Hand-over after the visit to the integrator, who fits out inspection vehicles for dams and harbours.

They want a small tethered underwater ROV to look at gates, screens and quay walls, and to pick up lost items. They add their own instruments, trim it for each site and repair it there with hand tools. We would build 30 a year.

**Needs**
- Depth 150 m, fresh or salt water, stored and used at -5 to 45 °C.
- Steer from the surface, and hold against 1.5 knots from ahead.
- Video looking at least 40° up and down, with 3,000 lumens. The pilot must see what he picks up.
- Take hold of ropes and bars up to 30 mm thick, and bring up finds weighing up to 3 kg in water.
- Float level, and rise slowly if power fails.
- Through a hatch: at most 700 long, 450 wide and 450 mm high, everything included. At most 28 kg, for two people.
- One handle takes 350 N. The tether's strain line may pull 600 N, upward and aft at 45°.

**Must fit**
- Their surface unit: 300 V DC, 840 W, with stop button and insulation monitor.
- Their 200 m triaxial tether, 14 mm thick, ending in an 8 mm tail.
- Their acoustic beacon: body 56 mm across and 64 long, neck 50 mm, looking up with a clear view.
- Later, a second upright instrument up to 60 mm across.

**Money**
They accept about €20,000 without the surface unit. That leaves us €8,000 for parts and labour, and €2,000 in all for tools that serve only this product.

**Our means**
A general machine shop with lathes, mills, a router, presses, welding and printers. Outside suppliers do castings, mouldings, extrusions, sheet metal, rubber, coatings and circuit boards.

The designer's answer:

**What the water and the supply allow**

At 150 m the pressure is 1025 × 9.81 × 150 = 1.5 MPa; I proof housings at 2.25 MPa. Against 1.5 knots (0.77 m/s), a front of 0.396 × 0.35 m with a drag coefficient of 1 needs 0.5 × 1000 × 0.139 × 0.77² = 41 N. Each metre of tether across the stream adds about 5 N.

The surface unit gives 840 W. A thruster of useful size draws about 158 W at 48 V. Four take 13.2 A and the rest 1 A, within a 16 A converter. A fifth would make 17.5 A, or 840 W before any loss. So there are four thrusters: two astern for driving and turning, two upright for depth. I give up sideways thrust.

**Float high, weight low**

No thruster can hold pitch, so shape must hold the vehicle level. The float fills the top, and the electronics hull and ballast lie low. I estimate the centre of buoyancy 41 mm above the centre of mass.

The float is routed PVC subsea foam of 200 kg/m³, 63 mm thick. Its 8.4 litres lift about 8.4 × 0.8 = 6.7 kg. The foam crushes at 30 bar, twice the working pressure. The upright thrusters open into one well in its top. Four 316 weights trim the vehicle about 0.2 kg light in fresh water; both ballast stacks have bolt length for one more in the sea.

**A frame without tools of its own**

A moulded frame would eat the tool money many times over. A welded aluminium frame of the same 7.9 kg would sink with 5 kg, where polypropylene lifts 0.9 kg, and need 7 litres more foam. Polypropylene floats, does not corrode and is routed from sheet: 15 mm sides, 12 mm decks, 20 mm saddles, brackets and deck beam.

Tabs in slots carry shear. Threads in polypropylene creep, so the M6 screws in plate edges draw on stainless barrel nuts. Gussets take the thrusters' moment by push and pull, whatever preload remains.

**Turning a propeller through a closed wall**

A common lip seal is made for less than 1 bar, not 15, and an oil-compensated seal needs care on site. I use a magnetic coupling through an unbroken wall. A metal wall would brake it by eddy currents, so the can is turned from glass-filled PPS, 5.5 mm thick.

The motor gives 0.42 N m at 2,700 rpm, which is 119 W at the shaft and an estimated 40 N of thrust. The driver stops at 0.9 N m; the coupling slips at an estimated 1.15 N m. Inside, two 608 bearings carry the motor shaft. In the water, a ceramic thrust ball bearing and an acetal bush carry the 8 mm axle. Hard astern the rotor lifts 0.5 mm and runs on a plastic washer.

Water left in a head could freeze on deck, so each has four 3 mm drains. Propellers and nozzles are printed, again to save tools. All four thrusters share their parts except the propeller's hand and the lead's length, so the integrator stocks one kind, with the longer lead and both propellers.

**The dry hull**

One 6061 tube, 130 × 5 × 300 mm, holds the electronics. Round the seals its wall is 4.5 mm, and the proof pressure gives 2.25 × 65 / 4.5 = 33 MPa; the seat of the key below it leaves 2.8 mm in one small spot. Screw countersinks and seal bores need the wall more than the pressure does. Each end has two O-rings and four unevenly spaced screws, so it fits one way only.

The converter loses 65 W. A solid aluminium block leads that into the rear cover: 65 × 0.071 / (200 × 0.064 × 0.020) = 18 K to the converter's middle, and about 30 K with the joints.

**Seeing and gripping**

The camera tilts 50° each way about the centre of a bought acrylic dome, so the view does not shift with the angle. A micro servo with 0.18 N m at stall turns it; camera and cradle need less than 0.01 N m. The jaws' pads lie about 35° to starboard of the lens, within its 100° view. Two 1,800 lumen lamps dip 15° towards them.

The gripper's motor turns an M8 bronze screw, which moves a push rod with about 600 N and holds without power. Round a 30 mm bar each jaw gets 300 × 13 / 61 = 64 N at its pad. A 3 kg find then needs friction of 29 / (2 × 64) = 0.23 for its weight, and about 0.34 in all because the pads splay, which rubber pads should give. Two thrust bearings keep the load off the gearbox.

**Lifting and towing past the foam**

Steel sleeves take the handle loads through the float to the deck. At 350 N a handle's rounded 20 × 16 mm bar has 350 × 240 / 4 / 800 = 26 MPa, fair for acetal, which yields at about 65.

The strain line pulls on an eye bolt in a 5 mm stainless plate. The ring stands 20.5 mm above the plate's middle, so 424 N aft gives 8.7 N m and 104 MPa beside the bolt hole, half of the steel's yield. If only the 75 mm of deck between the lead hole and the stern notch worked, it would see about 22 MPa, where polypropylene yields at about 30. That is too thin for a line that may hoist the vehicle, and a stainless bar under the deck would outweigh the 0.2 kg of spare lift. So a polypropylene beam, which floats, lies there from side to side, 54 mm wide, 20 mm thick and 15 mm under the stainless plate. The plate's four bolts draw it up, and its ends press on the deck at the tabs. Loose on each other, beam and deck share the 424 × 366 / 4 = 38,800 N mm as 54 × 15³ to 75 × 12³, or 58 to 42%. That gives the deck 0.42 × 22 = 9 MPa, and the beam beside its bolt holes 0.58 × 38,800 / (41 × 15² / 6) = 15 MPa. A clamp on the same plate grips the 8 mm tail, and a slack loop keeps the pull off the connector.

**Leads and instruments**

Eight plugs sit on one ring of the rear cover, with a different pin count for each kind of circuit. The 6.5 mm leads run outside the hull under thirteen P-clips, away from the propellers. The beacon stands on the centreline in an acetal holder. Behind the well a glued foam plug fills a 66 mm seat for the second instrument; the deck already has its lead hole, and round that four M4 holes on a 46 mm circle for a holder.

**Building and mending**

Thrusters, hull, lamps and gripper are built and sealed first. The bottom plate takes saddles, gripper, ballast and hull; four long bolts from below draw down the bulkhead and hull clamp. One side plate follows, then the deck with its beam and stern thrusters, then the other side. The upright thrusters drop in from above, and float, handles and beacon close the top. An acetal key holds the tube, so either hull end comes off with the tube in place.

**Check against the brief**

- Depth: to be tested at 22.5 bar. The can is the part to watch: with a freely held rim it has 1.24 × 1.5 × 25.5² / 5.5² = 40 MPa at 150 m, and up to 60 in the bearing's 1 mm pocket. At proof that makes 90, to be set against the strength of turned stock; if this falls short, the can must be thicker.
- Salt water: to be tested; the lamps, unlike the other housings, still need anodes.
- Steering: to be tested, by modem and stern pair.
- Current: to be tested on a short tether, missed on a long one. The 80 N astern leaves 39 N at best for the tether, about 8 m across the stream, and thrust falls with speed. The supply could feed more, but both stern motors are then at their rating, so all but a few metres of tether must be clipped to a weighted line beside the work. I ask the integrator whether his sites allow one.
- Vertical thrust: to be tested. About a quarter of each upright propeller's disc stands over the hull.
- Video: met, 50° each way, with the jaws in view.
- Light: to be tested. The LEDs give 3,600 lumens, but the glass and its ring take a part, and the margin over 3,000 is thin.
- Ropes and bars of 30 mm: to be tested. The pads open 68 mm, but on a 30 mm bar they stand about 28° to each other, so the hold rests on the rubber's friction.
- Finds of 3 kg: to be tested. An estimated 0.6 kg dips the bow 10° and 3 kg about 35°, and hauling by the tether lifts the stern further. Rising like that takes (3 - 0.2) × 9.81 = 27.5 N: 27.5 × cos 35° = 23 N from the upright pair and 27.5 × sin 35° = 16 N from the stern pair running astern, each pair good for an estimated 80 N. But the find then also pulls forward out of the jaws, so a 30 mm bar needs more friction than the 0.34 above, about 0.43. If wet rubber gives less, the jaws need hooked tips.
- Level, slow rise: to be tested in the trim tank. With over 0.2 kg in the jaws it sinks if power fails, for the screw holds on: missed, until the jaws get a release.
- Size: met, 602 × 403 × 388 mm over jaws, screw heads and beacon.
- Mass: met, 24.4 kg.
- Handle: met in the bar by the stress above, not shown in its 7 mm feet. Rigidly clamped, they could see up to 350 × 240 / 8 / 145 = 72 MPa, above yield; they must be worked out or thickened.
- Strain line: met by the stresses above; the deck's beam stays at half of its yield, and about 70% at 45 °C.
- Temperature: to be tested; polypropylene takes knocks badly at -5 °C. If it cracks, the sheet must be copolymer.
- Supply: to be tested. The 48 V side takes 14.2 × 48 = 682 W and the converter loses 65 W, which leaves 93 W of the 840 for the loss in the tether. The 300 V side floats, as their monitor needs.
- Tether and beacon: met, with an 8 mm clamp, a 56.4 × 64 mm holder, and the beacon's head 4 mm over the handles.
- Trim and repair with hand tools: to be tested. Thrusters, lamps, gripper and hull ends come off by screws and plugs, but potted leads and bonded magnets are changed as units.
- Second instrument: missed in part. Its seat, lead hole and fixing holes are there, but the rear cover has no free socket, and the control board no supply or port for it. A ninth socket would leave too little finger room between the plugs, so the beacon's socket must get spare pins for a forked lead to both instruments. How many, and what the board has to feed, depends on the instrument's voltage and signals, which the integrator must name. The model that follows has neither the pins nor the port yet.
- Cost: not costed; parts and labour are still to be priced against €8,000, tools against €2,000. Routed sheet, printed propellers, shared thruster parts and the lack of moulds serve it.

Next I have to:

1. learn the second instrument's voltage and signals from the integrator, and settle the beacon socket's pins and the control board's port, before release;
2. get the integrator's answer on the weighted line, before release;
3. bring up a 3 kg find in the tank, before release;
4. settle can, lamps, jaw release, handle feet and cost, before release.

design.py (build123d, millimetres) builds the pieces and their assembly, and ends with product, the parts list, where each made piece names the folder of its shop programs. Its other words: bodies: what moves as one, the first standing still; joins: how the copies of a body hold; joints: a tree, each at 0 in the pose drawn; stops: copies that meet at the end of a range; loops: pins that close a linkage; couples: gears, screws, belts and cables; cables: drawn only; order: each copy with the way it comes from, and how far; show: about six seconds of the product at work; along: threaded on before the wire is fixed; yearly: how many are made in a year; spec: the ratings, loads, sizes and flows of such a product; drives: what moves each axis; tools: tool points with their payload; balances: it walks, flies, swims or balances. Part 1 of 4:

FILE: design.py
"""X to port, y aft, z up; the skids stand on z = 0."""
import math

from build123d import *


# ---------------------------------------------------------------- frame
LENGTH, HEIGHT, INSIDE = 520, 350, 366  # INSIDE: between the side plates
HALF = INSIDE / 2
SIDE_T, PLATE_T, BLOCK_T = 15, 12, 20  # polypropylene sheet
EDGE_R, WINDOW_R, CORNER_R = 3, 12, 4
SIDE_OUTLINE = [(-205, 0, 30), (190, 0, 40), (LENGTH / 2, 80, 40), (LENGTH / 2, HEIGHT, 15), (-LENGTH / 2 - 10, HEIGHT, 58)]
SIDE_WINDOWS = [[(-190, 222), (30, 222), (30, 264), (-190, 264)], [(75, 212), (232, 212), (232, 264), (75, 264)],
                [(-75, 42), (53, 42), (53, 160), (24, 200), (-75, 200)]]
TAB_L, MORTISE_PLAY, DOG_BONE_R, LEAD_IN = 40, 0.2, 3.2, 1
PEG_L, PEG_H, SADDLE_PEG_X = 20, 4, 160  # short tabs place the saddles and the slit rings
DECK_Z, DECK_Y, DECK_TABS, DECK_SCREWS = 275, (-215, 250), (-120, 165), (-180, -60, 80, 225)
BOTTOM_Z, BOTTOM_Y, BOTTOM_TABS, BOTTOM_SCREWS = 12, (-200, 175), (-135, 115), (-180, -10, 160)
FLOOR_Z = BOTTOM_Z + PLATE_T
SADDLE_Y, SADDLE_SCREW_Z, HULL_BOLT_X, CLAMP_EAR, CLAMP_TOP = (-97, 75), 75, 75, (88, 28), (30, 84)  # the last two are corners of the hull clamp
BULKHEAD_TOP, BULKHEAD_SCREW_Z, LAMP_WAY_D, LAMP_WAY_Z = 188, (113, 178), 24, 158  # a lamp's plug passes its way
TAKE_UP = 1.5  # the gap over the saddles, which lets the clamps draw down on any tube and liner
BARREL_D, BARREL_L, BARREL_AT, EDGE_HOLE = 10, 12, 15, 25  # each screw in a plate's edge draws on a barrel nut, so far from that edge
SLIT = 7  # of the slit rings, as wide as the router needs; an ear is (width, height of its bolt over the bore)
BRACKET_REACH, BRACKET_RING, BRACKET_SCREW, BRACKET_EAR = 95, 38, 25, (60, 1.5)  # the bolt lies in a groove of the motor cup
BRACKET_RELIEF = 30  # the bore is opened so wide under the ears that the bolt's hole comes out on a wall, and leaves no feather edge
GUSSET, GUSSET_CUT, GUSSET_SCREWS = (57, 50), 25, (45, 38)  # each along the bracket and along the plate that carries it
ACCESS_D = 16  # the stern brackets' bolts are drawn through the side plates
TUBE_D, TUBE_REACH, TUBE_RING, TUBE_SCREW, TUBE_EAR, TUBE_EAR_TURN = 44, 32, 29, 27, (30, 15), 60  # lamps and gripper share their clamp; its turned ear points the screw clear of the hull
TOW_T, TOW_BOLTS, TOW_EYE_Y, TOW_NECK, TOW_END = 5, [(x, y) for y in (178, 200) for x in (-18, 18)], 238, 14, 258
BEAM_Y, BEAM_SEAT = (158, 212), 62  # the deck's beam lies between the stern gussets and the notch; its seat is as wide as the tow plate needs
WHIP_D, WHIP_SQUEEZE, GRIP, GRIP_BOLTS, GRIP_FLARE, GRIP_DROP = 8, 0.6, (20, 36, 9), 22, 5, 18  # two halves grip the tether on a tab of the tow plate
BALLAST, BALLAST_HOLES, BALLAST_HOLE = (100, 36, 12), 70, 7.5
BALLAST_AT = [(122, -168, 0, 3), (-164, -30, 90, 1)]  # x, y, turn and count: level and 0.2 kg light in fresh water; each stack's bolts take one more for the sea
LEAD_D, LEAD_CLIP, CLIP_T, CLIP_THREAD = 6.5, (6, 11), 1.2, 11.5  # P-clips (bore, reach of the screw) grip the leads; no loop between two holds reaches a propeller
SADDLE_CLIP_X, FLOOR_CLIP_Y = {"lamp": 140, "stern": 168}, 168
FLOOR_CLIP_X = {"port lamp": 62, "port vertical": 88, "port stern": 114, "starboard lamp": -36, "gripper": -62, "starboard vertical": -88, "starboard stern": -114}

# ---------------------------------------------------------------- float and what stands on it
FLOAT_T, FLOAT_BOW, FLOAT_STERN = 63, -258, 258  # thickness
FLOAT_Z = HEIGHT - FLOAT_T
NOSE_FROM, NOSE_R, NOSE_CUT = -160, 130, 10
WELL_R, WELL_DEPTH, WELL_EDGE_R = 72, 40, 5
NOTCH_W, NOTCH_Y, NOTCH_R = 96, 214, 16
HANDLE_X, HANDLE_Y, HANDLE_SPAN, HANDLE_FOOT, HANDLE_RISE, HANDLE_BAR = 130, 10, 240, 7, 32, 16
HANDLE_BOLTS = [(x, HANDLE_Y + y) for x in (HANDLE_X, -HANDLE_X) for y in (-HANDLE_SPAN / 2, HANDLE_SPAN / 2)]
DISC_D, DISC_T, SLEEVE_D, SLEEVE_THREAD, SLEEVE_HOLE = 56, 2, 14, 20, 15
BEACON_Y, BEACON_D, BEACON_L, BEACON_NECK, BEACON_PCD = -146, 56, 64, 50, 67
HOLDER_D, HOLDER_L, RING_D, RING_T = 76, 81, 84, 8
PLUG_Y, PLUG_D, PLUG_HEAD, PLUG_RISE = 124, 66, 76, 2
SECOND_PCD = 46  # the second instrument's holder is screwed on from below, inside the plug's seat

# ---------------------------------------------------------------- thrusters; z = 0 is the wet face of the barrier can
LIFT_X, LIFT_Y, LIFT_Z, NOZZLE_PLAY = 88, 8, 231, 2.5
STERN_X, STERN_Y, STERN_Z = 112, 165, DECK_Z - BRACKET_REACH
CUP_D, CUP_NOSE, CUP_SEAT, CUP_RELIEF, CUP_SHOULDER, CUP_END = 62, -24, -33, -41.5, -48, -92
BAND_D, BAND_Z, KEY_DEPTH = 64, -59, 1.8  # the cup's bare band sheds the motor's heat and stops on the bracket
CAN_D, CAN_BORE, CAN_WALL, CAN_SEAL = 57.5, 51, 5.5, -28.5
HEAD_THREAD, HEAD_PITCH, HEAD_D, HEAD_TOP, HEAD_LOCK_Z, HEAD_LOCK_L = 60, 1.5, 68, 43, -43.5, 5
STATOR_D, STATOR_STACK, STATOR_BORE, STATOR_Z, WINDING, ROTOR_BORE, AIR_GAP, HALL_T = 50, 14, 35, -41, 4, 26, 0.6, 1.2
SHAFT_D, BEARING_D, BEARING_W, BEARING_Z = 8, 22, 7, (-33, -65.5)  # 608 bearings
PLUG_BORE, PLUG_FACE, PLUG_T, PLUG_PCD, PLUG_SEALS, PLUG_THREAD, LEAD_R = 51, -78.5, 5, 56.5, (-82.5, -88), 8.5, 17
BOSS_D, BOSS_Z, BOSS_SEAT, STALK_D = 34.6, (-68, -58), (-66.5, -65.8), 14  # the rear bearing floats in a boss on a stalk; the boss keeps the slack off the rotor
MOTOR_PLUG = (25, 14, 10)  # both halves of an eight-way 3 mm connector, mated; it lies beside the stalk
ANODE_D, ANODE_H, ANODE_STUD, ANODE_THREAD, ANODE_X = 16, 8, 7, 8.5, -12
MAGNET_D, MAGNET_T, MAGNETS, MAGNET_R, MAGNET_SUNK = 15, 6, 6, 16.5, 1.5  # N42, poles by turns: they pull with 85 N at rest and 53 N at the current limit, and slip at 1.15 N m
COUPLING_D, COUPLING_T, HUB_D, HUB_L, SET_SCREW_Z = 49.5, 5, 20, 7, -8.5
DISC_FLOOR, END_THREAD = 3.5, 8.5  # an end screw draws each shaft onto the floor of its disc, and so the gaps are set
BALLS_BORE, BALLS_D, BALLS_H, BALLS_SUNK, RACE_T = 6, 14, 5, 1, 1.4  # ceramic thrust ball bearing F6-14M, in the water
PAD_D, PAD_SUNK, PAD_PILOT = 13, 0.5, 2  # a pad of the magnet case centres the disc, and a pilot the ball bearing
WET_GAP, DRY_GAP, END_PLAY = 0.5, 0.8, 0.5  # at the end of its play the coupling still carries 1.04 N m
CASE_D, CASE_BORE, CASE_FLOOR, CASE_BRIM, CASE_BOSS, FILM = 52, 50.2, 0.8, 2.5, 17, 0.1  # a cup round the wet disc holds its resin; FILM of that lies under the magnets
THIMBLE_D, THIMBLE_T, THIMBLE_DIP, ASTERN_WASHER = 22, 2.5, 1.5, (15, 8.25, 1.5)  # the thrust collar covers the disc's hub and dips into the resin
WET_Z = WET_GAP + CASE_FLOOR + FILM + MAGNET_T - MAGNET_SUNK
DRY_Z = -CAN_WALL - DRY_GAP - MAGNET_T + MAGNET_SUNK
PAD_Z = BALLS_H - BALLS_SUNK
BRIM_Z, THIMBLE_Z = WET_Z + COUPLING_T + CASE_BRIM, WET_Z + COUPLING_T + HUB_L + THIMBLE_T
BUSH_Z = THIMBLE_Z + ASTERN_WASHER[2] + END_PLAY
BUSH_D, BUSH_FLANGE, FLUSH_R, FLUSH_D, BUSH_LOCK_Z, DRAIN_Z = 22, 2, 8, 3, 37.5, 2
TIP_D, TIP_L, TIP_THREAD, TIP_LOCK_Z, NECK_D, NECK_L, LOCK_L = 21, 26, 12, 3.3, 4.6, 6, 8  # a set screw in the axle's neck locks the tip
PROP_Z, PROP_D, PROP_PITCH, PROP_HUB, BLADES, DRIVE_PIN_Z = 46, 112, 56, 22, 3, 48.5
BLADE_ROWS = [(8, 20, 5.0), (20, 27, 4.2), (32, 36, 3.4), (44, 42, 2.8), (57, 38, 2.2)]  # radius, chord, thickness
NOZZLE_D, NOZZLE_BORE, NOZZLE_Z = 136, 115, (32, 79)
NOZZLE_SEAT_D, NOZZLE_HUB_D, NOZZLE_HUB_Z, NOZZLE_THREAD, VANE_T = 50, 58, (22, 34), 9.5, 6  # the nozzle stands on the head by four short vanes
THRUSTER_CLAMP_Z = BAND_Z - BLOCK_T

# ---------------------------------------------------------------- hull; z runs forward from the tube's rear end, y is up
HULL_Y, HULL_Z, HULL_D, HULL_WALL, HULL_L = 140, 98, 130, 5, 300
SEAL_BORE, SPIGOT_L, HULL_SEALS, HULL_SCREW_Z, LINER_T, SEAT_R = 121, 27, (15, 21.5), 6, 2, 66.7
MOUTH_D, MOUTH_L = 122.6, 9  # the tube is wider at its screw holes, so that the O-rings pass them unsqueezed
HULL_SCREWS, PRY_W, PRY_DEPTH = (60, 120, 255, 285), 14, 3  # degrees: the ends fit one way only; slots for a lever at both ends of the tube
COVER_OUT, COVER_IN, COVER_RIM, SOCKET_L, PORT_R = -4, 12, 138, 15, 44
PLUG_RING = ["port stern", "beacon", "tether", "starboard stern", "starboard vertical", "gripper", "lamps", "port vertical"]  # 15 of finger room between sleeves
PORTS = {**{name: (PORT_R * math.cos(a), PORT_R * math.sin(a)) for name, a in zip(PLUG_RING, (math.radians(22.5 + 45 * k) for k in range(8)))}, "depth": (0, 22), "vent": (0, -24)}
EARTH_AT, EARTH_THREAD, TOOTHED_T, LUG_T, LUG_TUBE, LUG_REACH, PROBE, PROBE_Y = (0, 48), 8, 0.5, 1.6, 4.2, 14, (10, 4.5, 3), -56.7
PLUG_REACH = 50  # from the cover to where the cable leaves a plug
DOME_R, DOME_T, DOME_FLANGE, DOME_LIP, DOME_SEAT, DOME_SEAL = 48, 5, 118, 8, 14, 102
DOME_RING_D, DOME_RING_T, DOME_PCD, DOME_SCREWS, GASKET_T = 138, 5, 128, 8, 2
DOME_RIM = DOME_SEAT + DOME_LIP + 0.8 * GASKET_T
HULL_KEY, HULL_KEY_SUNK, HULL_KEY_PLAY = (16, 24, 12), 2, 0.2  # shank, collar and tip of a peg in the bottom plate, which keys the tube
SINK, SINK_FOOT, SINK_SCREW_X, SINK_THREAD = (64, 130, 20), (94, 8), 41, 9.5  # heat block
SINK_PAD, SINK_RELIEF, SINK_SEAT = 40, 1, 15  # the tray lies on its cool end only
TRAY_T, TRAY_W, TRAY_Y, TRAY_START, TRAY_END, TRAY_FLANGE = 3, 96, 7, 14, 260, 28
TRAY_SCREWS, TRAY_THREAD = [(x, z) for x in (-16, 16) for z in (33, 46)], 8.5
TRAY_RING_D, TRAY_RING_T, TRAY_RING_SCREWS = 119, 5, [(-41, -8), (41, -8)]
STANDOFF_L, BOARD_T, BOARD_INSET, PIN_PLAY = 8, 1.6, 4, 0.3
DRIVER, DRIVERS_AT = (46, 72), [(x, z) for z in (64, 140) for x in (24, -24)]
CONTROL, CONTROL_AT = (92, 74), (0, 217)
FILTER, FILTER_AT = (76, 56), (0, 186)
DRIVER_PLUGS = {"supply": (0, 30.5), "motor": (0, -30), "hall": (-18.5, 9), "link": (-18.5, 21)}
CONTROL_PLUGS = {"supply": (-32, -30.5), "port lamp": (-41.5, 1), "starboard lamp": (-41.5, 18), "gripper": (41.5, -19), "beacon": (41.5, -5), "depth": (41.5, 8),
                 "camera": (-20, 32), "modem": (-6, 32), "servo": (8, 32), "monitor": (-20, -32), **{f"link {k + 1}": (-8 + 12 * k, -32) for k in range(4)}}
SERVO_PLUG_PITCH = 2  # JST PH; on the control board each kind of circuit has a plug that fits no other
FILTER_PLUGS = {"tether": (-31.5, 0), "converter": (31.5, 0), "modem": (-22.4, 0)}
BRICK, BRICK_AT, BRICK_BOSS, BRICK_PITCH = (61, 117, 12), 83, 3, (50.8, 106.6)  # DOSA full brick
BRICK_HOLES = [(i * BRICK_PITCH[0] / 2, j * BRICK_PITCH[1] / 2) for i in (-1, 1) for j in (-1, 1)]
BRICK_PINS = [(x, j * BRICK_PITCH[1] / 2, 2 if j < 0 and abs(x) > 10 else 1) for j in (1, -1) for x in (-17.8, -7.6, 7.6, 17.8)]  # x, y, diameter; 300 V ahead, 48 V aft
POWER = tuple(pitch + 2 * BOARD_INSET for pitch in BRICK_PITCH)
POWER_PLUGS = {"input": (-6, 34.2), "monitor": (-20, 8), "probe": (-20, -8), **{f"output {k + 1}": (0, -28 + 11 * k) for k in range(5)}}
MODEM, MODEM_AT, MODEM_HOLES = (60, 32, 14), 235, [(-24, 0), (24, 0)]
TILT_Z, TILT = HULL_L + DOME_SEAT, 50
FORK_T, FORK_H, FORK_X, FORK_TOES, FORK_PAST, FORK_SCREWS = 2, 24, (-20.5, 27), (2.5, 3.5), 14, [(x, -5) for x in (-10, -2, 8, 16)]  # camera brackets
CAMERA, CRADLE_X, CRADLE_BACK, HORN_HOLE = 19, (-17, 14.5), 4, 6.5
SERVO_X, SERVO, SERVO_AXIS, SERVO_EARS = 15.5, (22.8, 12.2), 5.9, 27.8

# ---------------------------------------------------------------- lamps and gripper; z forward
LAMP_X, LAMP_Y, LAMP_Z, LAMP_AHEAD, LAMP_DIP = HALF - TUBE_REACH, -195, 150, 31, 15  # the clamp's middle, and the glass ahead of it; the dip lights jaws and bottom
LAMP_END, LAMP_FLOOR, GLASS_D, GLASS_T, LAMP_LEAD_R, LAMP_THREAD = -44, -4, 34, 6, 10, 17.5  # the LED lies close behind the glass and lights 80 degrees of water
GRIPPER_X, GRIPPER_Y, GRIPPER_Z, GRIPPER_CLAMPS = -93, -270, FLOOR_Z + TUBE_REACH, (-182, -135)
PIVOT_X, PIN_D, PIN_Z, STROKE, JAW_T, TAIL_T, FORK_FLATS = 13, 5, -4, 9, 12, 3.8, 22
OVERTRAVEL, PIN_FLOAT, E_CLIP_T = 0.7, 0.3, 0.7  # the rod's pin never meets the ends of its slot
JAW_PAD_T, JAW_PAD_Y, JAW_KEYS, JAW_KEY_D, JAW_KEY_SUNK = 2.5, (51, 71), (56, 64), 5, 1.8
ROD_D, ROD_END, ROD_SEALS, ROD_BUSH, TONGUE, TONGUE_L, TONGUE_D = 12, -47, (-25, -30), (14, 6), 4, 16.5, 10.4  # the tongue passes the seals without touching
ROD_COLLAR, ROD_COLLAR_BORE = (14, 3), 14.5
THRUST_SEATS, THRUST_BORE, THRUST_D, THRUST_H, WASHER_T = (-66, -48), 10, 18, 5.5, 1.7  # two stainless thrust ball bearings SF10-18M
NOSE_SEAT, NOSE_SEAL, NOSE_ANODE, HOUSING_THREAD, MOUNT_THREAD = -30, -34.5, (-20.4, -21), 39, 32
CAP_Z, CAP_BOSS, CAP_H, HOUSING_BAND, GRIPPER_PLUG, GRIPPER_PLUG_X = -153, 20, 12, 48, (6, 12, 5), -9.5  # the cap sits and seals like a lamp's glass
COLLAR_Z, COLLAR_SCREW_Z, JOURNAL_L = (THRUST_SEATS[0] + THRUST_H, THRUST_SEATS[1] - THRUST_H), -57, 3.5
MOUNT_Z, MOUNT_RELIEF, MOUNT_SUNK, GEARBOX_Z, GEARBOX_PCD, GEARBOX_L, GEARBOX_SHAFT = -65.2, (-66.5, -64), 4.1, -73, 22, 71, 20

COARSE = {2: 0.4, 3: 0.5, 4: 0.7, 5: 0.8, 6: 1.0, 8: 1.25}
CLEAR = {2: 2.4, 3: 3.4, 4: 4.5, 5: 5.5, 6: 6.6, 8: 9}
UP = (Align.CENTER, Align.CENTER, Align.MIN)
DOWN = (Align.CENTER, Align.CENTER, Align.MAX)


# ================================================================ sketches and holes that many pieces share
def section(*points):
    """The half section of a turned piece: (r, z), or (r, z, chamfer)."""
    corners = []
    for before, point, after in zip(points[-1:] + points[:-1], points, points[1:] + points[:1]):
        here = Vector(point[:2])
        corners += [here + (Vector(p[:2]) - here).normalized() * point[2] for p in (before, after)] if len(point) > 2 else [here]
    with BuildSketch(Plane.XZ) as sketch:
        Polygon(*corners, align=None)
    return sketch.sketch


def groove(r, z, depth, width):
    """The corners of an O-ring groove about z, for a section that rises; a negative depth goes outward."""
    return [(r, z - width / 2), (r - depth, z - width / 2), (r - depth, z + width / 2), (r, z + width / 2)]


def rounded(points, radius=0):
    """A polygon with round corners: (x, y), or (x, y, its own radius)."""
    with BuildSketch(mode=Mode.PRIVATE) as sketch:
        Polygon(*[p[:2] for p in points], align=None)
        for p in points:
            if r := p[2] if len(p) > 2 else radius:
                fillet(sketch.vertices().sort_by_distance((*p[:2], 0))[0], r)
    return sketch.sketch


def circle(diameter, count, start=0):
    return [(diameter / 2 * math.cos(a), diameter / 2 * math.sin(a)) for a in (math.radians(start + 360 * k / count) for k in range(count))]


def board_holes(size):
    return [(i * (size[0] / 2 - BOARD_INSET), j * (size[1] / 2 - BOARD_INSET)) for i in (-1, 1) for j in (-1, 1)]


def drill(at, along, d, depth, point=False, sink=0):
    """A hole from a point on a face; point: it ends in the drill's cone; sink: the diameter of its countersink."""
    mouth = [(0, -1), (sink / 2, -1), (sink / 2, 0), (d / 2, (sink - d) / 2)] if sink else [(0, 0), (d / 2, 0)]
    plane = Plane(at, z_dir=along)
    revolve(plane.location * section(*mouth, (d / 2, depth), (0, depth + point * 0.3 * d)), Axis(at, along), mode=Mode.SUBTRACT)


def tap(at, along, size, depth):
    """A blind thread, with its core hole three pitches deeper."""
    drill(at, along, size, depth)
    drill(at, along, size - COARSE[size], depth + 3 * COARSE[size], point=True)


def barrel_at(hole):
    """Where the screw in an edge hole (point, direction) crosses its barrel nut."""
    return Vector(hole[0]) + Vector(hole[1]) * BARREL_AT


def barrel_holes(holes, thick):
    """Screw holes in a plate's edge, each with the seat of its barrel nut, which is pushed in from the upper face."""
    for hole in holes:
        drill(*hole, CLEAR[6], EDGE_HOLE, point=True)
        drill(barrel_at(hole) + (0, 0, thick / 2), (0, 0, -1), BARREL_D, (thick + BARREL_L) / 2)


def edge_holes(places):
    return [((side * HALF, y, z), (-side, 0, 0)) for side in (1, -1) for y, z in places]


def radial_holes(radius, z, angles=(0, 90, 180, 270)):
    return [((x * radius, y * radius, z), (-x, -y, 0)) for x, y in ((math.cos(a), math.sin(a)) for a in map(math.radians, angles))]


def mortise(length, thick):
    with BuildSketch(mode=Mode.PRIVATE) as sketch:
        Rectangle(length + 2 * MORTISE_PLAY, thick + 2 * MORTISE_PLAY)
        with GridLocations(length + 2 * MORTISE_PLAY, thick + 2 * MORTISE_PLAY - 2 * DOG_BONE_R, 2, 2):
            Circle(DOG_BONE_R)  # reliefs for the tab's corners
    return sketch.sketch


def tab(length, height):
    """A tab under an edge at y = 0, with its lead-ins."""
    half = [(length / 2, 0), (length / 2, LEAD_IN - height), (length / 2 - LEAD_IN, -height)]
    return rounded([(-x, y) for x, y in half] + half[::-1])


def pegs(*places):
    """Puts short tabs under an edge of the open sketch, with the reliefs at their roots."""
    with Locations(*places):
        add(tab(PEG_L, PEG_H))
        with GridLocations(PEG_L + 2 * DOG_BONE_R, 0, 2, 1):
            Circle(DOG_BONE_R, mode=Mode.SUBTRACT)


# ================================================================ frame
DECK_SIDE = [(y, DECK_Z + PLATE_T / 2) for y in DECK_SCREWS]
BASE_SIDE = [(y, BOTTOM_Z + PLATE_T / 2) for y in BOTTOM_SCREWS] + [(y, SADDLE_SCREW_Z) for y in SADDLE_Y]
BULKHEAD_SIDE = [(SADDLE_Y[0], z) for z in BULKHEAD_SCREW_Z]
STERN_BRACKET_Y = STERN_Y + THRUSTER_CLAMP_Z + BLOCK_T / 2
STERN_BOLT = (STERN_BRACKET_Y, STERN_Z - CUP_D / 2 - BRACKET_EAR[1])
LAMP_SIDE = [(LAMP_Y + y, LAMP_Z + z) for y, z in circle(2 * TUBE_SCREW, 2, 90 + LAMP_DIP)]


def make_side_plate():
    with BuildPart() as plate:
        extrude(rounded(SIDE_OUTLINE), SIDE_T)
        fillet(plate.edges().group_by(Axis.Z)[0] + plate.edges().group_by(Axis.Z)[-1], EDGE_R)
        with BuildSketch():
            for window in SIDE_WINDOWS:
                add(rounded(window, WINDOW_R))
            with Locations([(y, z + PLATE_T / 2) for z, tabs in ((DECK_Z, DECK_TABS), (BOTTOM_Z, BOTTOM_TABS)) for y in tabs]):
                add(mortise(TAB_L, PLATE_T))
            with Locations(Pos(LAMP_Y, LAMP_Z) * Rot(0, 0, 90 + LAMP_DIP)):
                add(mortise(PEG_L, BLOCK_T))
            with Locations(DECK_SIDE + BASE_SIDE + LAMP_SIDE):
                Circle(CLEAR[6] / 2)
            with Locations(STERN_BOLT):
                Circle(ACCESS_D / 2)
            with Locations(BULKHEAD_SIDE):
                SlotCenterToCenter(TAKE_UP, CLEAR[6], rotation=90)  # the bulkhead takes its height from the hull
        extrude(amount=SIDE_T, mode=Mode.SUBTRACT)
    return plate.part


def tabbed(ends, tabs):
    """A plate between the side plates, with its tabs and the reliefs at their roots."""
    with BuildSketch(mode=Mode.PRIVATE) as sketch:
        with Locations((0, sum(ends) / 2)):
            Rectangle(INSIDE, ends[1] - ends[0])
        with Locations([Pos(side * HALF, y) * Rot(0, 0, 90 * side) for side in (1, -1) for y in tabs]):
            add(tab(TAB_L, SIDE_T))
            with GridLocations(TAB_L + 2 * DOG_BONE_R, 0, 2, 1):
                Circle(DOG_BONE_R, mode=Mode.SUBTRACT)
    return sketch.sketch


def notch():
    return rounded([(-NOTCH_W / 2 + 4, NOTCH_Y, NOTCH_R), (NOTCH_W / 2 - 4, NOTCH_Y, NOTCH_R), (NOTCH_W / 2 + 4, LENGTH / 2 + 20), (-NOTCH_W / 2 - 4, LENGTH / 2 + 20)])


DECK_PEGS = [(x, STERN_BRACKET_Y) for x in (STERN_X, -STERN_X)]
MOUNT_SCREWS = [(-BRACKET_SCREW, 0), (BRACKET_SCREW, 0), (0, BLOCK_T / 2 + GUSSET_SCREWS[1])]  # from a bracket's peg: its own two and its gusset's
DECK_SUNK = [(x + u, y + v) for x, y in DECK_PEGS for u, v in MOUNT_SCREWS] + TOW_BOLTS
HOLDER_SCREWS = [(x, y + BEACON_Y) for x, y in circle(BEACON_PCD, 4, 45)]
SECOND_SCREWS = [(x, y + PLUG_Y) for x, y in circle(SECOND_PCD, 4, 45)]
DECK_EDGE = edge_holes([(y, PLATE_T / 2) for y in DECK_SCREWS])


def make_deck():
    with BuildPart() as deck:
        with BuildSketch():
            add(tabbed(DECK_Y, DECK_TABS))
            add(notch(), mode=Mode.SUBTRACT)
            with Locations((LIFT_X, LIFT_Y), (-LIFT_X, LIFT_Y)):
                Circle(NOZZLE_D / 2 + NOZZLE_PLAY + 0.5, mode=Mode.SUBTRACT)
            with Locations((0, BEACON_Y), (0, PLUG_Y)):
                Circle(15, mode=Mode.SUBTRACT)  # ways of the instruments' leads
            with Locations((100, -165), (-100, -165)):
                RectangleRounded(96, 62, WINDOW_R, mode=Mode.SUBTRACT)  # none at the stern, where the tether pulls
            with Locations(HANDLE_BOLTS):
                Circle(CLEAR[6] / 2, mode=Mode.SUBTRACT)
            with Locations(HOLDER_SCREWS + SECOND_SCREWS):
                Circle(CLEAR[4] / 2, mode=Mode.SUBTRACT)
            with Locations(DECK_PEGS):
                add(mortise(PEG_L, BLOCK_T), mode=Mode.SUBTRACT)
        extrude(amount=PLATE_T)
        with Locations([(x, y, PLATE_T) for x, y in DECK_SUNK]):
            CounterSinkHole(CLEAR[6] / 2, 6.75, counter_sink_angle=90)
        barrel_holes(DECK_EDGE, PLATE_T)
    return deck.part


HULL_BOLTS = [(s * HULL_BOLT_X, y) for y in SADDLE_Y for s in (-1, 1)]
GRIPPER_FEET = [(GRIPPER_X + s * TUBE_SCREW, y) for y in GRIPPER_CLAMPS for s in (-1, 1)]
BOTTOM_PEGS = [(s * SADDLE_PEG_X, y) for y in SADDLE_Y for s in (-1, 1)] + [(GRIPPER_X, y) for y in GRIPPER_CLAMPS]
HULL_KEY_AT = (0, HULL_Y - HULL_L / 2)
FLOOR_CLIPS = [((x - math.copysign(LEAD_CLIP[1], x), FLOOR_CLIP_Y, PLATE_T), (0, 0, -1)) for x in FLOOR_CLIP_X.values()]
BALLAST_BOLTS = [(x + u, y + v) for x, y, turn, _ in BALLAST_AT for u, v in circle(BALLAST_HOLES, 2, turn)]
BOTTOM_EDGE = edge_holes([(y, PLATE_T / 2) for y in BOTTOM_SCREWS])


def make_bottom_plate():
    with BuildPart() as plate:
        with BuildSketch():
            add(tabbed(BOTTOM_Y, BOTTOM_TABS))
            with Locations((LIFT_X, sum(SADDLE_Y) / 2), (-LIFT_X, sum(SADDLE_Y) / 2)):
                RectangleRounded(126, 132, WINDOW_R, mode=Mode.SUBTRACT)  # wash of the vertical thrusters
            with Locations((0, -146), (0, 128)):
                RectangleRounded(70, 48, WINDOW_R, mode=Mode.SUBTRACT)
            with Locations(BOTTOM_PEGS):
                add(mortise(PEG_L, BLOCK_T), mode=Mode.SUBTRACT)
            with Locations(HULL_KEY_AT):
                Circle(HULL_KEY[0] / 2, mode=Mode.SUBTRACT)
            with Locations(HULL_BOLTS + GRIPPER_FEET + BALLAST_BOLTS):
                Circle(CLEAR[6] / 2, mode=Mode.SUBTRACT)
        extrude(amount=PLATE_T)
        barrel_holes(BOTTOM_EDGE, PLATE_T)
        for hole in FLOOR_CLIPS:
            drill(*hole, 4, PLATE_T)
    return plate.part


def make_hull_key():
    """Stands in the bottom plate and enters a seat in the tube, so that both ends of the hull come off in place."""
    (shank, collar, tip), under = (d / 2 for d in HULL_KEY), HULL_Z - HULL_D / 2 - FLOOR_Z
    with BuildPart() as key:
        revolve(section((0, -PLATE_T), (shank - 0.05, -PLATE_T, LEAD_IN), (shank - 0.05, 0), (collar, 0), (collar, under - 1, LEAD_IN), (tip, under - 1),
                        (tip, under + HULL_KEY_SUNK, 0.4), (0, under + HULL_KEY_SUNK)), Axis.Z)
    return key.part


SADDLE_EDGE = edge_holes([(SADDLE_SCREW_Z - HULL_Z, BLOCK_T / 2)])
SADDLE_BOLTS = [((s * HULL_BOLT_X, y, BLOCK_T / 2), (0, way, 0)) for s in (-1, 1) for y, way in ((0, -1), (FLOOR_Z - HULL_Z, 1))]  # from both edges
CLAMP_EDGE = [((s * HULL_BOLT_X, TAKE_UP, BLOCK_T / 2), (0, 1, 0)) for s in (-1, 1)]
SADDLE_CLIPS = [((s * (x - LEAD_CLIP[1]), 0, BLOCK_T / 2), (0, -1, 0)) for s in (-1, 1) for x in SADDLE_CLIP_X.values()]
BULKHEAD_CLIP, CLAMP_CLIP = (((LEAD_CLIP[1], top, BLOCK_T / 2), (0, -1, 0)) for top in (BULKHEAD_TOP - HULL_Z, CLAMP_TOP[1]))
BULKHEAD_EDGE = edge_holes([(z - HULL_Z, BLOCK_T / 2) for z in BULKHEAD_SCREW_Z]) + CLAMP_EDGE
BULKHEAD_PEGS = [(x, LIFT_Z + THRUSTER_CLAMP_Z + BLOCK_T / 2 - HULL_Z) for x in (LIFT_X, -LIFT_X)]
BULKHEAD_HOLES = [(x + u, y - v) for x, y in BULKHEAD_PEGS for u, v in MOUNT_SCREWS]


def make_hull_saddle():
    with BuildPart() as saddle:
        with BuildSketch():
            Rectangle(INSIDE, HULL_Z - FLOOR_Z, align=(Align.CENTER, Align.MAX))
            Circle(SEAT_R, mode=Mode.SUBTRACT)
            with Locations((116, -43), (-116, -43)):
                RectangleRounded(68, 40, WINDOW_R, mode=Mode.SUBTRACT)  # ways for the leads
            pegs((SADDLE_PEG_X, FLOOR_Z - HULL_Z), (-SADDLE_PEG_X, FLOOR_Z - HULL_Z))
        extrude(amount=BLOCK_T)
        barrel_holes(SADDLE_EDGE, BLOCK_T)
        for hole in SADDLE_BOLTS[::2]:
            drill(*hole, CLEAR[6], HULL_Z - FLOOR_Z)
        for hole in SADDLE_CLIPS:
            tap(*hole, 4, CLIP_THREAD)
    return saddle.part


def make_hull_clamp():
    half = [(CLAMP_EAR[0], TAKE_UP, 0), CLAMP_EAR, CLAMP_TOP]
    with BuildPart() as clamp:
        with BuildSketch():
            add(rounded(half + [(-x, *rest) for x, *rest in reversed(half)], WINDOW_R))
            Circle(SEAT_R, mode=Mode.SUBTRACT)
        extrude(amount=BLOCK_T)
        barrel_holes(CLAMP_EDGE, BLOCK_T)
        tap(*CLAMP_CLIP, 4, CLIP_THREAD)
    return clamp.part


def make_bulkhead():
    """Clamps the hull at the bow, braces the frame and carries the vertical thrusters."""
    with BuildPart() as bulkhead:
        with BuildSketch():
            with Locations((0, TAKE_UP)):
                Rectangle(INSIDE, BULKHEAD_TOP - HULL_Z - TAKE_UP, align=(Align.CENTER, Align.MIN))
            Circle(SEAT_R, mode=Mode.SUBTRACT)
            with Locations((LAMP_X, LAMP_WAY_Z - HULL_Z), (-LAMP_X, LAMP_WAY_Z - HULL_Z)):
                Circle(LAMP_WAY_D / 2, mode=Mode.SUBTRACT)
            with Locations(BULKHEAD_HOLES):
                Circle(CLEAR[6] / 2, mode=Mode.SUBTRACT)
            with Locations(BULKHEAD_PEGS):
                add(mortise(PEG_L, BLOCK_T), mode=Mode.SUBTRACT)
        extrude(amount=BLOCK_T)
        barrel_holes(BULKHEAD_EDGE, BLOCK_T)
        tap(*BULKHEAD_CLIP, 4, CLIP_THREAD)
    return bulkhead.part


BRACKET_FEET, TUBE_FEET = ([((s * screw, -reach, BLOCK_T / 2), (0, 1, 0)) for s in (-1, 1)] for reach, screw in ((BRACKET_REACH, BRACKET_SCREW), (TUBE_REACH, TUBE_SCREW)))
BRACKET_GUSSET = (0, GUSSET_SCREWS[0] - BRACKET_REACH)
GUSSET_EDGE = [((GUSSET_SCREWS[0], 0, PLATE_T / 2), (0, 1, 0)), ((0, GUSSET_SCREWS[1], PLATE_T / 2), (1, 0, 0))]


def ear_hole(bore, ear, side=1, turn=0):
    """The hole through the ears of a slit ring, from one side; turn: how far the ears lean toward +x."""
    return tuple(tuple(Vector(v).rotate(Axis.Z, -turn)) for v in ((side * ear[0] / 2, bore / 2 + ear[1], BLOCK_T / 2), (-side, 0, 0)))


def slit_ring(bore, ring, reach, feet, ear, turn=0):
    with BuildPart() as clamp:
        with BuildSketch() as outline:
            Circle(ring)
            half = max(ring, feet[1][0][0] + BARREL_D)
            add(rounded([(-half, -reach), (half, -reach), (half, -10), (ring, 0), (-ring, 0), (-half, -10)]))
            with Locations(Rot(0, 0, -turn)):
                Rectangle(ear[0], bore / 2 + ear[1] + 9, align=(Align.CENTER, Align.MIN))
            fillet([v for v in outline.vertices() if v.Y > -5 and abs(v.Y) > 0.1], CORNER_R)
            with Locations(Rot(0, 0, -turn)):
                Rectangle(SLIT, 2 * bore, align=(Align.CENTER, Align.MIN), mode=Mode.SUBTRACT)
            pegs((0, -reach))
        extrude(amount=BLOCK_T)
        drill((0, 0, BLOCK_T), (0, 0, -1), bore + 0.1, BLOCK_T, sink=bore + 0.1 + LEAD_IN)
        drill(*ear_hole(bore, ear, 1, turn), CLEAR[6], ear[0])
        barrel_holes(feet, BLOCK_T)
    return clamp.part


def make_thruster_bracket():
    with BuildPart() as bracket:
        add(slit_ring(CUP_D, BRACKET_RING, BRACKET_REACH, BRACKET_FEET, BRACKET_EAR))
        with BuildSketch():
            with Locations((18.5, -53), (-18.5, -53)):
                RectangleRounded(23, 24, 8)  # for the propeller's stream; the gusset stands on the web between them
            with Locations(BRACKET_GUSSET):
                Circle(CLEAR[6] / 2)
            RectangleRounded(BRACKET_RELIEF, CUP_D / 2, DOG_BONE_R, align=(Align.CENTER, Align.MIN))
        extrude(amount=BLOCK_T, mode=Mode.SUBTRACT)
    return bracket.part


def make_gusset():
    """Stands in the corner between a thruster's bracket (along x) and its plate: push and pull carry the thrust's moment, not the screws' preload."""
    long, high = GUSSET
    with BuildPart() as gusset:
        extrude(rounded([(0, 0), (long, 0), (long, high - GUSSET_CUT, WINDOW_R), (long - GUSSET_CUT, high, WINDOW_R), (0, high)]), PLATE_T)
        barrel_holes(GUSSET_EDGE, PLATE_T)
    return gusset.part


def make_tube_clamp():
    return slit_ring(TUBE_D, TUBE_RING, TUBE_REACH, TUBE_FEET, TUBE_EAR, TUBE_EAR_TURN)


TAB_X, TAB_END, GRIP_Y = -TOW_NECK - 2 * TOW_T, -GRIP_DROP - GRIP[0] / 2 - 2, TOW_END - GRIP[1] / 2
GRIP_HOLES = [(0, s * GRIP_BOLTS / 2) for s in (-1, 1)]
TAB_HOLES = [((TAB_X, GRIP_Y + y, -GRIP_DROP), (1, 0, 0)) for _, y in GRIP_HOLES]


def tow_outline():
    half = [(30, 166), (30, NOTCH_Y - 6), (TOW_NECK, NOTCH_Y + 2)]
    return rounded([*half, (TOW_NECK, TOW_END), (-TOW_NECK, TOW_END, 0), *((-x, y) for x, y in reversed(half))], 8)


def make_tow_plate():
    """Carries the eye, and on a tab that is bent down from its neck the tether's grip."""
    with BuildPart() as plate:
        with BuildSketch():
            add(tow_outline())
            with Locations(TOW_BOLTS):
                Circle(CLEAR[6] / 2, mode=Mode.SUBTRACT)
            with Locations((0, TOW_EYE_Y)):
                Circle(4, mode=Mode.SUBTRACT)  # M8; the nut below locks the eye bolt
        extrude(amount=TOW_T)
        with BuildSketch(Plane.XZ.offset(-TOW_END)):
            add(rounded([(0, TOW_T), (TAB_X, TOW_T, 2 * TOW_T), (TAB_X, TAB_END), (TAB_X + TOW_T, TAB_END), (TAB_X + TOW_T, 0, TOW_T), (0, 0)]))
            with Locations((-TOW_NECK, 0)):
                Rectangle(2 * TOW_NECK, 4 * TOW_T, align=(Align.MIN, Align.CENTER), mode=Mode.SUBTRACT)
        extrude(amount=GRIP[1])
        for hole in TAB_HOLES:
            drill(*hole, CLEAR[6], TOW_T)
    return plate.part


def make_deck_beam():
    """Lies flat under the deck, with its top at z = 0, and shares the strain line's pull; the tow plate is clamped between the two."""
    with BuildPart() as beam:
        with BuildSketch():
            with Locations((0, sum(BEAM_Y) / 2)):
                Rectangle(INSIDE - 1, BEAM_Y[1] - BEAM_Y[0])
            with Locations(TOW_BOLTS):
                Circle(CLEAR[6] / 2, mode=Mode.SUBTRACT)
        extrude(amount=-BLOCK_T)
        Box(BEAM_SEAT, 2 * LENGTH, TOW_T, align=DOWN, mode=Mode.SUBTRACT)
    return beam.part


def make_tether_grip():
    """One half, with the tether along x over its face at z = 0. Bolted face to face, two of them squeeze its jacket; the mouths are rounded."""
    half, r = GRIP[0] / 2, WHIP_D / 2
    with BuildPart() as grip:
        with BuildSketch():
            RectangleRounded(*GRIP[:2], 3)
            with Locations(GRIP_HOLES):
                Circle(CLEAR[6] / 2, mode=Mode.SUBTRACT)
        extrude(amount=-GRIP[2])
        with BuildSketch(Plane.XY.offset(WHIP_SQUEEZE / 2)):
            Rectangle(2 * half + 2, r + GRIP_FLARE, align=(Align.CENTER, Align.MIN))
            with Locations((0, r + GRIP_FLARE)):
                SlotOverall(2 * half + 2, 2 * GRIP_FLARE, mode=Mode.SUBTRACT)
        revolve(axis=Axis((0, 0, WHIP_SQUEEZE / 2), (1, 0, 0)), mode=Mode.SUBTRACT)
    return grip.part


def make_ballast_weight():
    with BuildPart() as weight:
        with BuildSketch():
            RectangleRounded(*BALLAST[:2], 6)
            with GridLocations(BALLAST_HOLES, 0, 2, 1):
                Circle(BALLAST_HOLE / 2, mode=Mode.SUBTRACT)
        extrude(amount=BALLAST[2])
    return weight.part


# ================================================================ float, handles and beacon
def nose_height(y):
    """The float's top over its underside, where it curves down to the bow."""
    return FLOAT_T - NOSE_R + math.sqrt(NOSE_R**2 - (y - NOSE_FROM) ** 2)


def make_float():
    """Rigid subsea buoyancy foam, as is its plug: closed-cell cross-linked PVC, 200 kg/m3, hydraulic crush point 30 bar, for 190 m in service.
    Its paint is a two-pack epoxy that seals the cut cells, and the ballast is sized for this grade."""
    with BuildPart() as block:
        with BuildSketch(Plane.YZ):
            with BuildLine():
                Polyline((FLOAT_BOW, nose_height(FLOAT_BOW)), (FLOAT_BOW, NOSE_CUT), (FLOAT_BOW + NOSE_CUT, 0), (FLOAT_STERN, 0), (FLOAT_STERN, FLOAT_T), (NOSE_FROM, FLOAT_T))
                RadiusArc((NOSE_FROM, FLOAT_T), (FLOAT_BOW, nose_height(FLOAT_BOW)), -NOSE_R)
            make_face()
        extrude(amount=HALF - 0.5, both=True)
        with BuildSketch(Plane.XY.offset(FLOAT_T)):
            with Locations((0, LIFT_Y)):
                SlotCenterToCenter(2 * LIFT_X, 2 * WELL_R)
        extrude(amount=-WELL_DEPTH, mode=Mode.SUBTRACT)
        fillet(block.faces().filter_by(Plane.XY).sort_by(Axis.Z)[-1].inner_wires()[0].edges(), WELL_EDGE_R)
        with BuildSketch():
            add(notch())
            with Locations((LIFT_X, LIFT_Y), (-LIFT_X, LIFT_Y)):
                Circle(NOZZLE_D / 2 + NOZZLE_PLAY)
            with Locations((0, BEACON_Y)):
                Circle(HOLDER_D / 2 + 0.5)
            with Locations((0, PLUG_Y)):
                Circle(PLUG_D / 2 + 0.15)  # second instrument seat
            with Locations(HANDLE_BOLTS):
                Circle(SLEEVE_HOLE / 2)
        extrude(amount=FLOAT_T, mode=Mode.SUBTRACT)
    return block.part


def make_float_plug():
    with BuildPart() as plug:
        revolve(section((0, -FLOAT_T), (PLUG_D / 2, -FLOAT_T, 2), (PLUG_D / 2, 0), (PLUG_HEAD / 2, 0), (PLUG_HEAD / 2, PLUG_RISE, 1), (0, PLUG_RISE)), Axis.Z)
    return plug.part


HANDLE_HOLES = [((s * HANDLE_SPAN / 2, HANDLE_FOOT, BLOCK_T / 2), (0, -1, 0)) for s in (-1, 1)]


def make_handle():
    end = HANDLE_SPAN / 2
    half = [(end - 38, HANDLE_RISE - HANDLE_BAR, 20), (end - 18, 0, 10), (end + 12, 0, 3.4), (end + 12, HANDLE_FOOT, 3.4), (end - 10, HANDLE_FOOT, 6), (end - 36, HANDLE_RISE, 30)]
    with BuildPart() as handle:
        extrude(rounded(half + [(-x, y, r) for x, y, r in reversed(half)]), BLOCK_T)
        fillet(handle.edges().group_by(Axis.Z)[0] + handle.edges().group_by(Axis.Z)[-1], EDGE_R)
        for hole in HANDLE_HOLES:
            drill(*hole, CLEAR[6], HANDLE_FOOT)
    return handle.part


def make_ring(outside, bore, thick):
    with BuildPart() as ring:
        with BuildSketch():
            Circle(outside / 2)
            Circle(bore / 2, mode=Mode.SUBTRACT)
        extrude(amount=thick)
    return ring.part


def make_handle_disc():
    return make_ring(DISC_D, CLEAR[6], DISC_T)


def make_float_sleeve():
    """A pillar that stands on the deck and takes a handle's bolt, so that the float carries no load."""
    with BuildPart() as sleeve:
        revolve(section((2.5, 0), (SLEEVE_D / 2, 0, 0.3), (SLEEVE_D / 2, FLOAT_T, LEAD_IN), (2.5, FLOAT_T)), Axis.Z)
        for z, along in ((0, 1), (FLOAT_T, -1)):
            drill((0, 0, z), (0, 0, along), 6, SLEEVE_THREAD)
    return sleeve.part


HOLDER_THREADS = [((x, y, z), (0, 0, way)) for z, way in ((0, 1), (HOLDER_L, -1)) for x, y in circle(BEACON_PCD, 4, 45)]


def make_beacon_holder():
    with BuildPart() as holder:
        revolve(section((15, 0), (HOLDER_D / 2, 0, 0.5), (HOLDER_D / 2, HOLDER_L, 1), (BEACON_D / 2 + 0.2, HOLDER_L, 0.5),
                        (BEACON_D / 2 + 0.2, HOLDER_L - BEACON_L), (15, HOLDER_L - BEACON_L)), Axis.Z)
        for hole in HOLDER_THREADS:
            tap(*hole, 4, 10)
    return holder.part


def make_beacon_ring():
    with BuildPart() as ring:
        revolve(section((BEACON_NECK / 2 + 0.25, 0, 0.5), (RING_D / 2, 0, 0.5), (RING_D / 2, RING_T, 2), (BEACON_NECK / 2 + 0.25, RING_T, 0.5)), Axis.Z)
        with Locations([(x, y, RING_T) for x, y in circle(BEACON_PCD, 4, 45)]):
            CounterSinkHole(CLEAR[4] / 2, 4.5, counter_sink_angle=90)
    return ring.part


def make_beacon_body():
    with BuildPart() as body:
        revolve(section((0, -BEACON_L - 14), (6, -BEACON_L - 14, 2), (6, -BEACON_L), (BEACON_D / 2, -BEACON_L, 1), (BEACON_D / 2, 0), (BEACON_NECK / 2, 0), (BEACON_NECK / 2, 10, 1.5), (0, 10)), Axis.Z)
    return body.part


def make_beacon_transducer():
    with BuildPart() as head:
        with Locations((0, 0, 10)):
            Cylinder(14, 10, align=UP)
        fillet(head.edges().sort_by(Axis.Z)[-1], 6)
    return head.part


# ================================================================ thruster
PLUG_SCREWS = circle(PLUG_PCD, 4, 45)


def make_motor_cup():
    nose, relief, front = CAN_BORE / 2 - 0.05, HEAD_THREAD / 2 - 1.25, BEARING_Z[0] + BEARING_W
    seat = BEARING_D / 2 - 0.009  # N7; the cup is warmed to take the bearing
    with BuildPart() as cup:
        revolve(section((PLUG_BORE / 2, CUP_END, 0.6), (CUP_D / 2, CUP_END, 0.5), *groove(CUP_D / 2, BAND_Z - BLOCK_T / 2, KEY_DEPTH, CLEAR[6]), (CUP_D / 2, BAND_Z), (BAND_D / 2, BAND_Z),
                        (BAND_D / 2, CUP_SHOULDER, 0.5), (relief, CUP_SHOULDER), (relief, CUP_RELIEF), (HEAD_THREAD / 2, CUP_RELIEF), (HEAD_THREAD / 2, CUP_SEAT, 1),
                        (nose, CUP_SEAT), *groove(nose, CAN_SEAL, 1.45, 2.8), (nose, CUP_NOSE, 0.8),
                        (9, CUP_NOSE), (9, front), (seat, front), (seat, STATOR_Z + 6, 0.5), (STATOR_D / 2 - 0.7, STATOR_Z + 6), (STATOR_D / 2 - 0.7, STATOR_Z),
                        (STATOR_D / 2 + 0.025, STATOR_Z), (STATOR_D / 2 + 0.025, BOSS_Z[0] + 2), (PLUG_BORE / 2, BOSS_Z[0] + 1)), Axis.Z)
        for x, y in PLUG_SCREWS:
            tap((x, y, CUP_END), (0, 0, 1), 3, PLUG_THREAD)
    return cup.part


def make_end_plug():
    spigot, back, (under, top), (floor, seat) = PLUG_BORE / 2 - 0.05, CUP_END - PLUG_T, BOSS_Z, BOSS_SEAT
    with BuildPart() as plug:
        revolve(section((0, back), (CUP_D / 2, back, LEAD_IN), (CUP_D / 2, CUP_END), (spigot, CUP_END), *groove(spigot, PLUG_SEALS[1], 1.45, 2.8), *groove(spigot, PLUG_SEALS[0], 1.45, 2.8),
                        (spigot, PLUG_FACE, 0.8), (STALK_D / 2, PLUG_FACE), (STALK_D / 2, under), (BOSS_D / 2, under), (BOSS_D / 2, top, 0.8),
                        (BEARING_D / 2, top, 0.5), (BEARING_D / 2, seat), (9, seat), (9, floor), (0, floor)), Axis.Z)
        with Locations(PLUG_SCREWS):
            Cylinder(CLEAR[3] / 2, 200, mode=Mode.SUBTRACT)
        drill((LEAD_R, 0, back), (0, 0, 1), 9, PLUG_FACE - back)
        drill((LEAD_R, 0, back), (0, 0, 1), 10, 11)  # M10 x 1 for the penetrator
        tap((ANODE_X, 0, back), (0, 0, 1), 4, ANODE_THREAD)
    return plug.part


def flat(z):
    """The seat of a set screw on an 8 mm shaft."""
    with Locations((SHAFT_D / 2 - 0.5, 0, z)):
        Box(2, SHAFT_D, 6, align=(Align.MIN, Align.CENTER, Align.CENTER), mode=Mode.SUBTRACT)


SHAFT_END, AXLE_END = DRY_Z - DISC_FLOOR, WET_Z + DISC_FLOOR

def make_motor_shaft():
    r, seat, top, rear = SHAFT_D / 2 + 0.002, ROTOR_BORE / 2 - 0.015, STATOR_Z + 2, BEARING_Z[1] + BEARING_W  # the journals are k5
    with BuildPart() as shaft:
        revolve(section((0, BEARING_Z[1]), (r, BEARING_Z[1], 0.5), (r, rear), (5.5, rear), (5.5, top - 18), (seat, top - 18, 0.5), (seat, top), (14.5, top), (14.5, top + 2),
                        (5.5, top + 2), (5.5, BEARING_Z[0]), (r, BEARING_Z[0]), (r, SHAFT_END, 0.4), (0, SHAFT_END)), Axis.Z)
        flat(DRY_Z + SET_SCREW_Z)
        tap((0, 0, SHAFT_END), (0, 0, -1), 4, END_THREAD)
    return shaft.part


def make_magnet_disc():
    bore, back = SHAFT_D / 2 + 0.015, -COUPLING_T - HUB_L
    with BuildPart() as disc:
        revolve(section((bore, back, 0.3), (HUB_D / 2, back, 0.5), (HUB_D / 2, -COUPLING_T), (COUPLING_D / 2, -COUPLING_T, 0.5), (COUPLING_D / 2, 0), (0, 0), (0, -DISC_FLOOR), (bore, -DISC_FLOOR)), Axis.Z)
        with PolarLocations(MAGNET_R, MAGNETS):
            Cylinder(MAGNET_D / 2 + 0.05, MAGNET_SUNK, align=DOWN, mode=Mode.SUBTRACT)
        Cylinder(PAD_D / 2 + 0.05, PAD_SUNK, align=DOWN, mode=Mode.SUBTRACT)
        drill((0, 0, -PAD_SUNK), (0, 0, -1), CLEAR[4], DISC_FLOOR, sink=9)
        drill((HUB_D / 2, 0, SET_SCREW_Z), (-1, 0, 0), 4, HUB_D / 2)
    return disc.part


def make_magnet_case():
    """A cup with no hole in it: it is the resin's mould, and stays on as the rotor's running face. Its boss centres the disc and stands on the ball bearing."""
    pilot, room, floor, spigot = BALLS_BORE / 2 - 0.02, BALLS_D / 2 + 0.6, WET_GAP + CASE_FLOOR, WET_Z + PAD_SUNK
    with BuildPart() as case:
        revolve(section((0, PAD_Z - PAD_PILOT), (pilot, PAD_Z - PAD_PILOT, 0.3), (pilot, PAD_Z), (room, PAD_Z), (room, WET_GAP), (CASE_D / 2, WET_GAP, 0.3), (CASE_D / 2, BRIM_Z),
                        (CASE_BORE / 2, BRIM_Z, 0.3), (CASE_BORE / 2, floor), (CASE_BOSS / 2, floor), (CASE_BOSS / 2, WET_Z), (PAD_D / 2, WET_Z), (PAD_D / 2, spigot), (0, spigot)), Axis.Z)
    return case.part


def make_thrust_collar():
    """Bonded over the hub and its set screw. When the propeller pulls harder than the magnets, it runs on the thrust washer under the bush."""
    hub, bore, low, roof = HUB_D / 2 + 0.05, SHAFT_D / 2 + 0.025, BRIM_Z - THIMBLE_DIP, THIMBLE_Z - THIMBLE_T
    with BuildPart() as collar:
        revolve(section((hub, low, 0.3), (THIMBLE_D / 2, low), (THIMBLE_D / 2, THIMBLE_Z, 0.5), (bore, THIMBLE_Z), (bore, roof, 0.3), (hub, roof)), Axis.Z)
    return collar.part


def make_potting():
    """Poured into the magnet case up to its brim, so that neither magnets nor disc see the water."""
    floor, back, low, rim = WET_GAP + CASE_FLOOR, WET_Z + COUPLING_T, BRIM_Z - THIMBLE_DIP, COUPLING_D / 2
    with BuildPart() as resin:
        revolve(section((CASE_BOSS / 2, floor), (CASE_BORE / 2, floor), (CASE_BORE / 2, BRIM_Z), (THIMBLE_D / 2, BRIM_Z), (THIMBLE_D / 2, low), (HUB_D / 2, low), (HUB_D / 2, back),
                        (rim, back, 0.5), (rim, WET_Z), (CASE_BOSS / 2, WET_Z)), Axis.Z)
        with Locations([(x, y, floor + FILM) for x, y in circle(2 * MAGNET_R, MAGNETS)]):
            Cylinder(MAGNET_D / 2, MAGNET_T - MAGNET_SUNK, align=UP, mode=Mode.SUBTRACT)
    return resin.part


def make_barrier_can():
    pocket = BALLS_D / 2 + 0.05
    with BuildPart() as can:
        revolve(section((0, -CAN_WALL), (CAN_BORE / 2, -CAN_WALL, 0.5), (CAN_BORE / 2, CUP_SEAT, 0.6), (CAN_D / 2, CUP_SEAT), (CAN_D / 2, 0, 0.3), (pocket, 0, 0.3), (pocket, -BALLS_SUNK), (0, -BALLS_SUNK)), Axis.Z)
    return can.part


BUSH_LOCK = ((BUSH_D / 2 + LOCK_L + 4, 0, BUSH_LOCK_Z), (-1, 0, 0))
HEAD_LOCK = ((HEAD_D / 2, 0, HEAD_LOCK_Z), (-1, 0, 0))
HEAD_DRAINS = radial_holes(HEAD_D / 2, DRAIN_Z)
HEAD_THREADS, NOZZLE_HOLES = (radial_holes(d / 2, sum(NOZZLE_HUB_Z) / 2) for d in (NOZZLE_SEAT_D, NOZZLE_HUB_D))


def make_conical_head():
    mouth, seat, thread, room = CUP_SHOULDER + 1, BUSH_Z + BUSH_FLANGE, HEAD_THREAD / 2, CASE_D / 2 + 1.25
    with BuildPart() as head:
        revolve(section((thread, mouth), (HEAD_D / 2, mouth, 0.5), (HEAD_D / 2, 14), (NOZZLE_HUB_D / 2, NOZZLE_HUB_Z[0]), (NOZZLE_SEAT_D / 2, NOZZLE_HUB_Z[0]), (NOZZLE_SEAT_D / 2, NOZZLE_HUB_Z[1]),
                        (14.5, HEAD_TOP), (BUSH_D / 2, HEAD_TOP), (BUSH_D / 2, seat, 0.5), (15, seat), (room, BRIM_Z + 2), (room, 0), (CAN_D / 2 + 0.1, 0), (CAN_D / 2 + 0.1, CUP_SEAT + 4, 0.5),
                        (thread + 0.25, CUP_SEAT + 4), (thread + 0.25, CUP_SEAT), (thread, CUP_SEAT)), Axis.Z)
        drill(*BUSH_LOCK, 3, LOCK_L + 5.5)  # M3 for the set screw that locks the bush
        drill(*HEAD_LOCK, 3, HEAD_LOCK_L)  # M3 for the one that locks the head, behind the cup's thread
        for hole in HEAD_DRAINS:
            drill(*hole, FLUSH_D, HEAD_D / 2 - room + 1)  # the disc throws water and grit out here, and the head drains
        for hole in HEAD_THREADS:
            tap(*hole, 4, NOZZLE_THREAD)
    return head.part


def make_filter_bush():
    seat, bore = BUSH_Z + BUSH_FLANGE, SHAFT_D / 2 + 0.05
    with BuildPart() as bush:
        revolve(section((bore, BUSH_Z, 0.4), (13, BUSH_Z), (13, seat), (BUSH_D / 2 + 0.045, seat), (BUSH_D / 2 + 0.045, HEAD_TOP, 0.6), (bore, HEAD_TOP, 0.4)), Axis.Z)
        with PolarLocations(FLUSH_R, 4, 45):
            Cylinder(FLUSH_D / 2, 200, mode=Mode.SUBTRACT)  # water and silicone spray go in here
    return bush.part


AXLE_SHOULDER = PROP_Z + PROP_HUB - 0.5
AXLE_THREAD = (AXLE_SHOULDER + NECK_L, AXLE_SHOULDER + NECK_L + TIP_THREAD)
DRIVE_PIN_HOLE = 3.03  # a 3 m6 pin slides in by hand, and the propeller's hub shuts it in


def make_propeller_axle():
    r = SHAFT_D / 2
    with BuildPart() as axle:
        revolve(section((0, AXLE_END), (r, AXLE_END, 0.4), (r, AXLE_SHOULDER, 0.4), (NECK_D / 2, AXLE_SHOULDER), (NECK_D / 2, AXLE_THREAD[0]), (3, AXLE_THREAD[0]),
                        (3, AXLE_THREAD[1], 0.7), (0, AXLE_THREAD[1])), Axis.Z)
        flat(WET_Z - SET_SCREW_Z)
        tap((0, 0, AXLE_END), (0, 0, 1), 4, END_THREAD)
        drill((r, 0, DRIVE_PIN_Z), (-1, 0, 0), DRIVE_PIN_HOLE, SHAFT_D)
    return axle.part


def make_propeller(hand):
    """hand: 1 for a right-hand screw, -1 for a left-hand one. The blades are lens-shaped, to pull alike both ways."""
    with BuildPart(mode=Mode.PRIVATE) as blade:
        for radius, chord, thick in BLADE_ROWS:
            with BuildSketch(Plane.YZ.offset(radius)):
                with Locations((0, PROP_HUB / 2)):
                    Ellipse(chord / 2, thick / 2, rotation=hand * math.degrees(math.atan(PROP_PITCH / (2 * math.pi * radius))))
        loft()
        Cylinder(PROP_D / 2, PROP_HUB, align=UP, mode=Mode.INTERSECT)
    with BuildPart() as propeller:
        revolve(section((0, 0), (14, 0), (14, PROP_HUB - 3), (TIP_D / 2, PROP_HUB), (0, PROP_HUB)), Axis.Z)
        with PolarLocations(0, BLADES):
            add(blade.part)
        Cylinder(SHAFT_D / 2 + 0.1, PROP_HUB, align=UP, mode=Mode.SUBTRACT)
        Box(21, 3.3, DRIVE_PIN_Z + 1.5 - PROP_Z, align=UP, mode=Mode.SUBTRACT)  # slot for the drive pin
    return propeller.part


def make_right_propeller():
    return make_propeller(1)


def make_left_propeller():
    return make_propeller(-1)
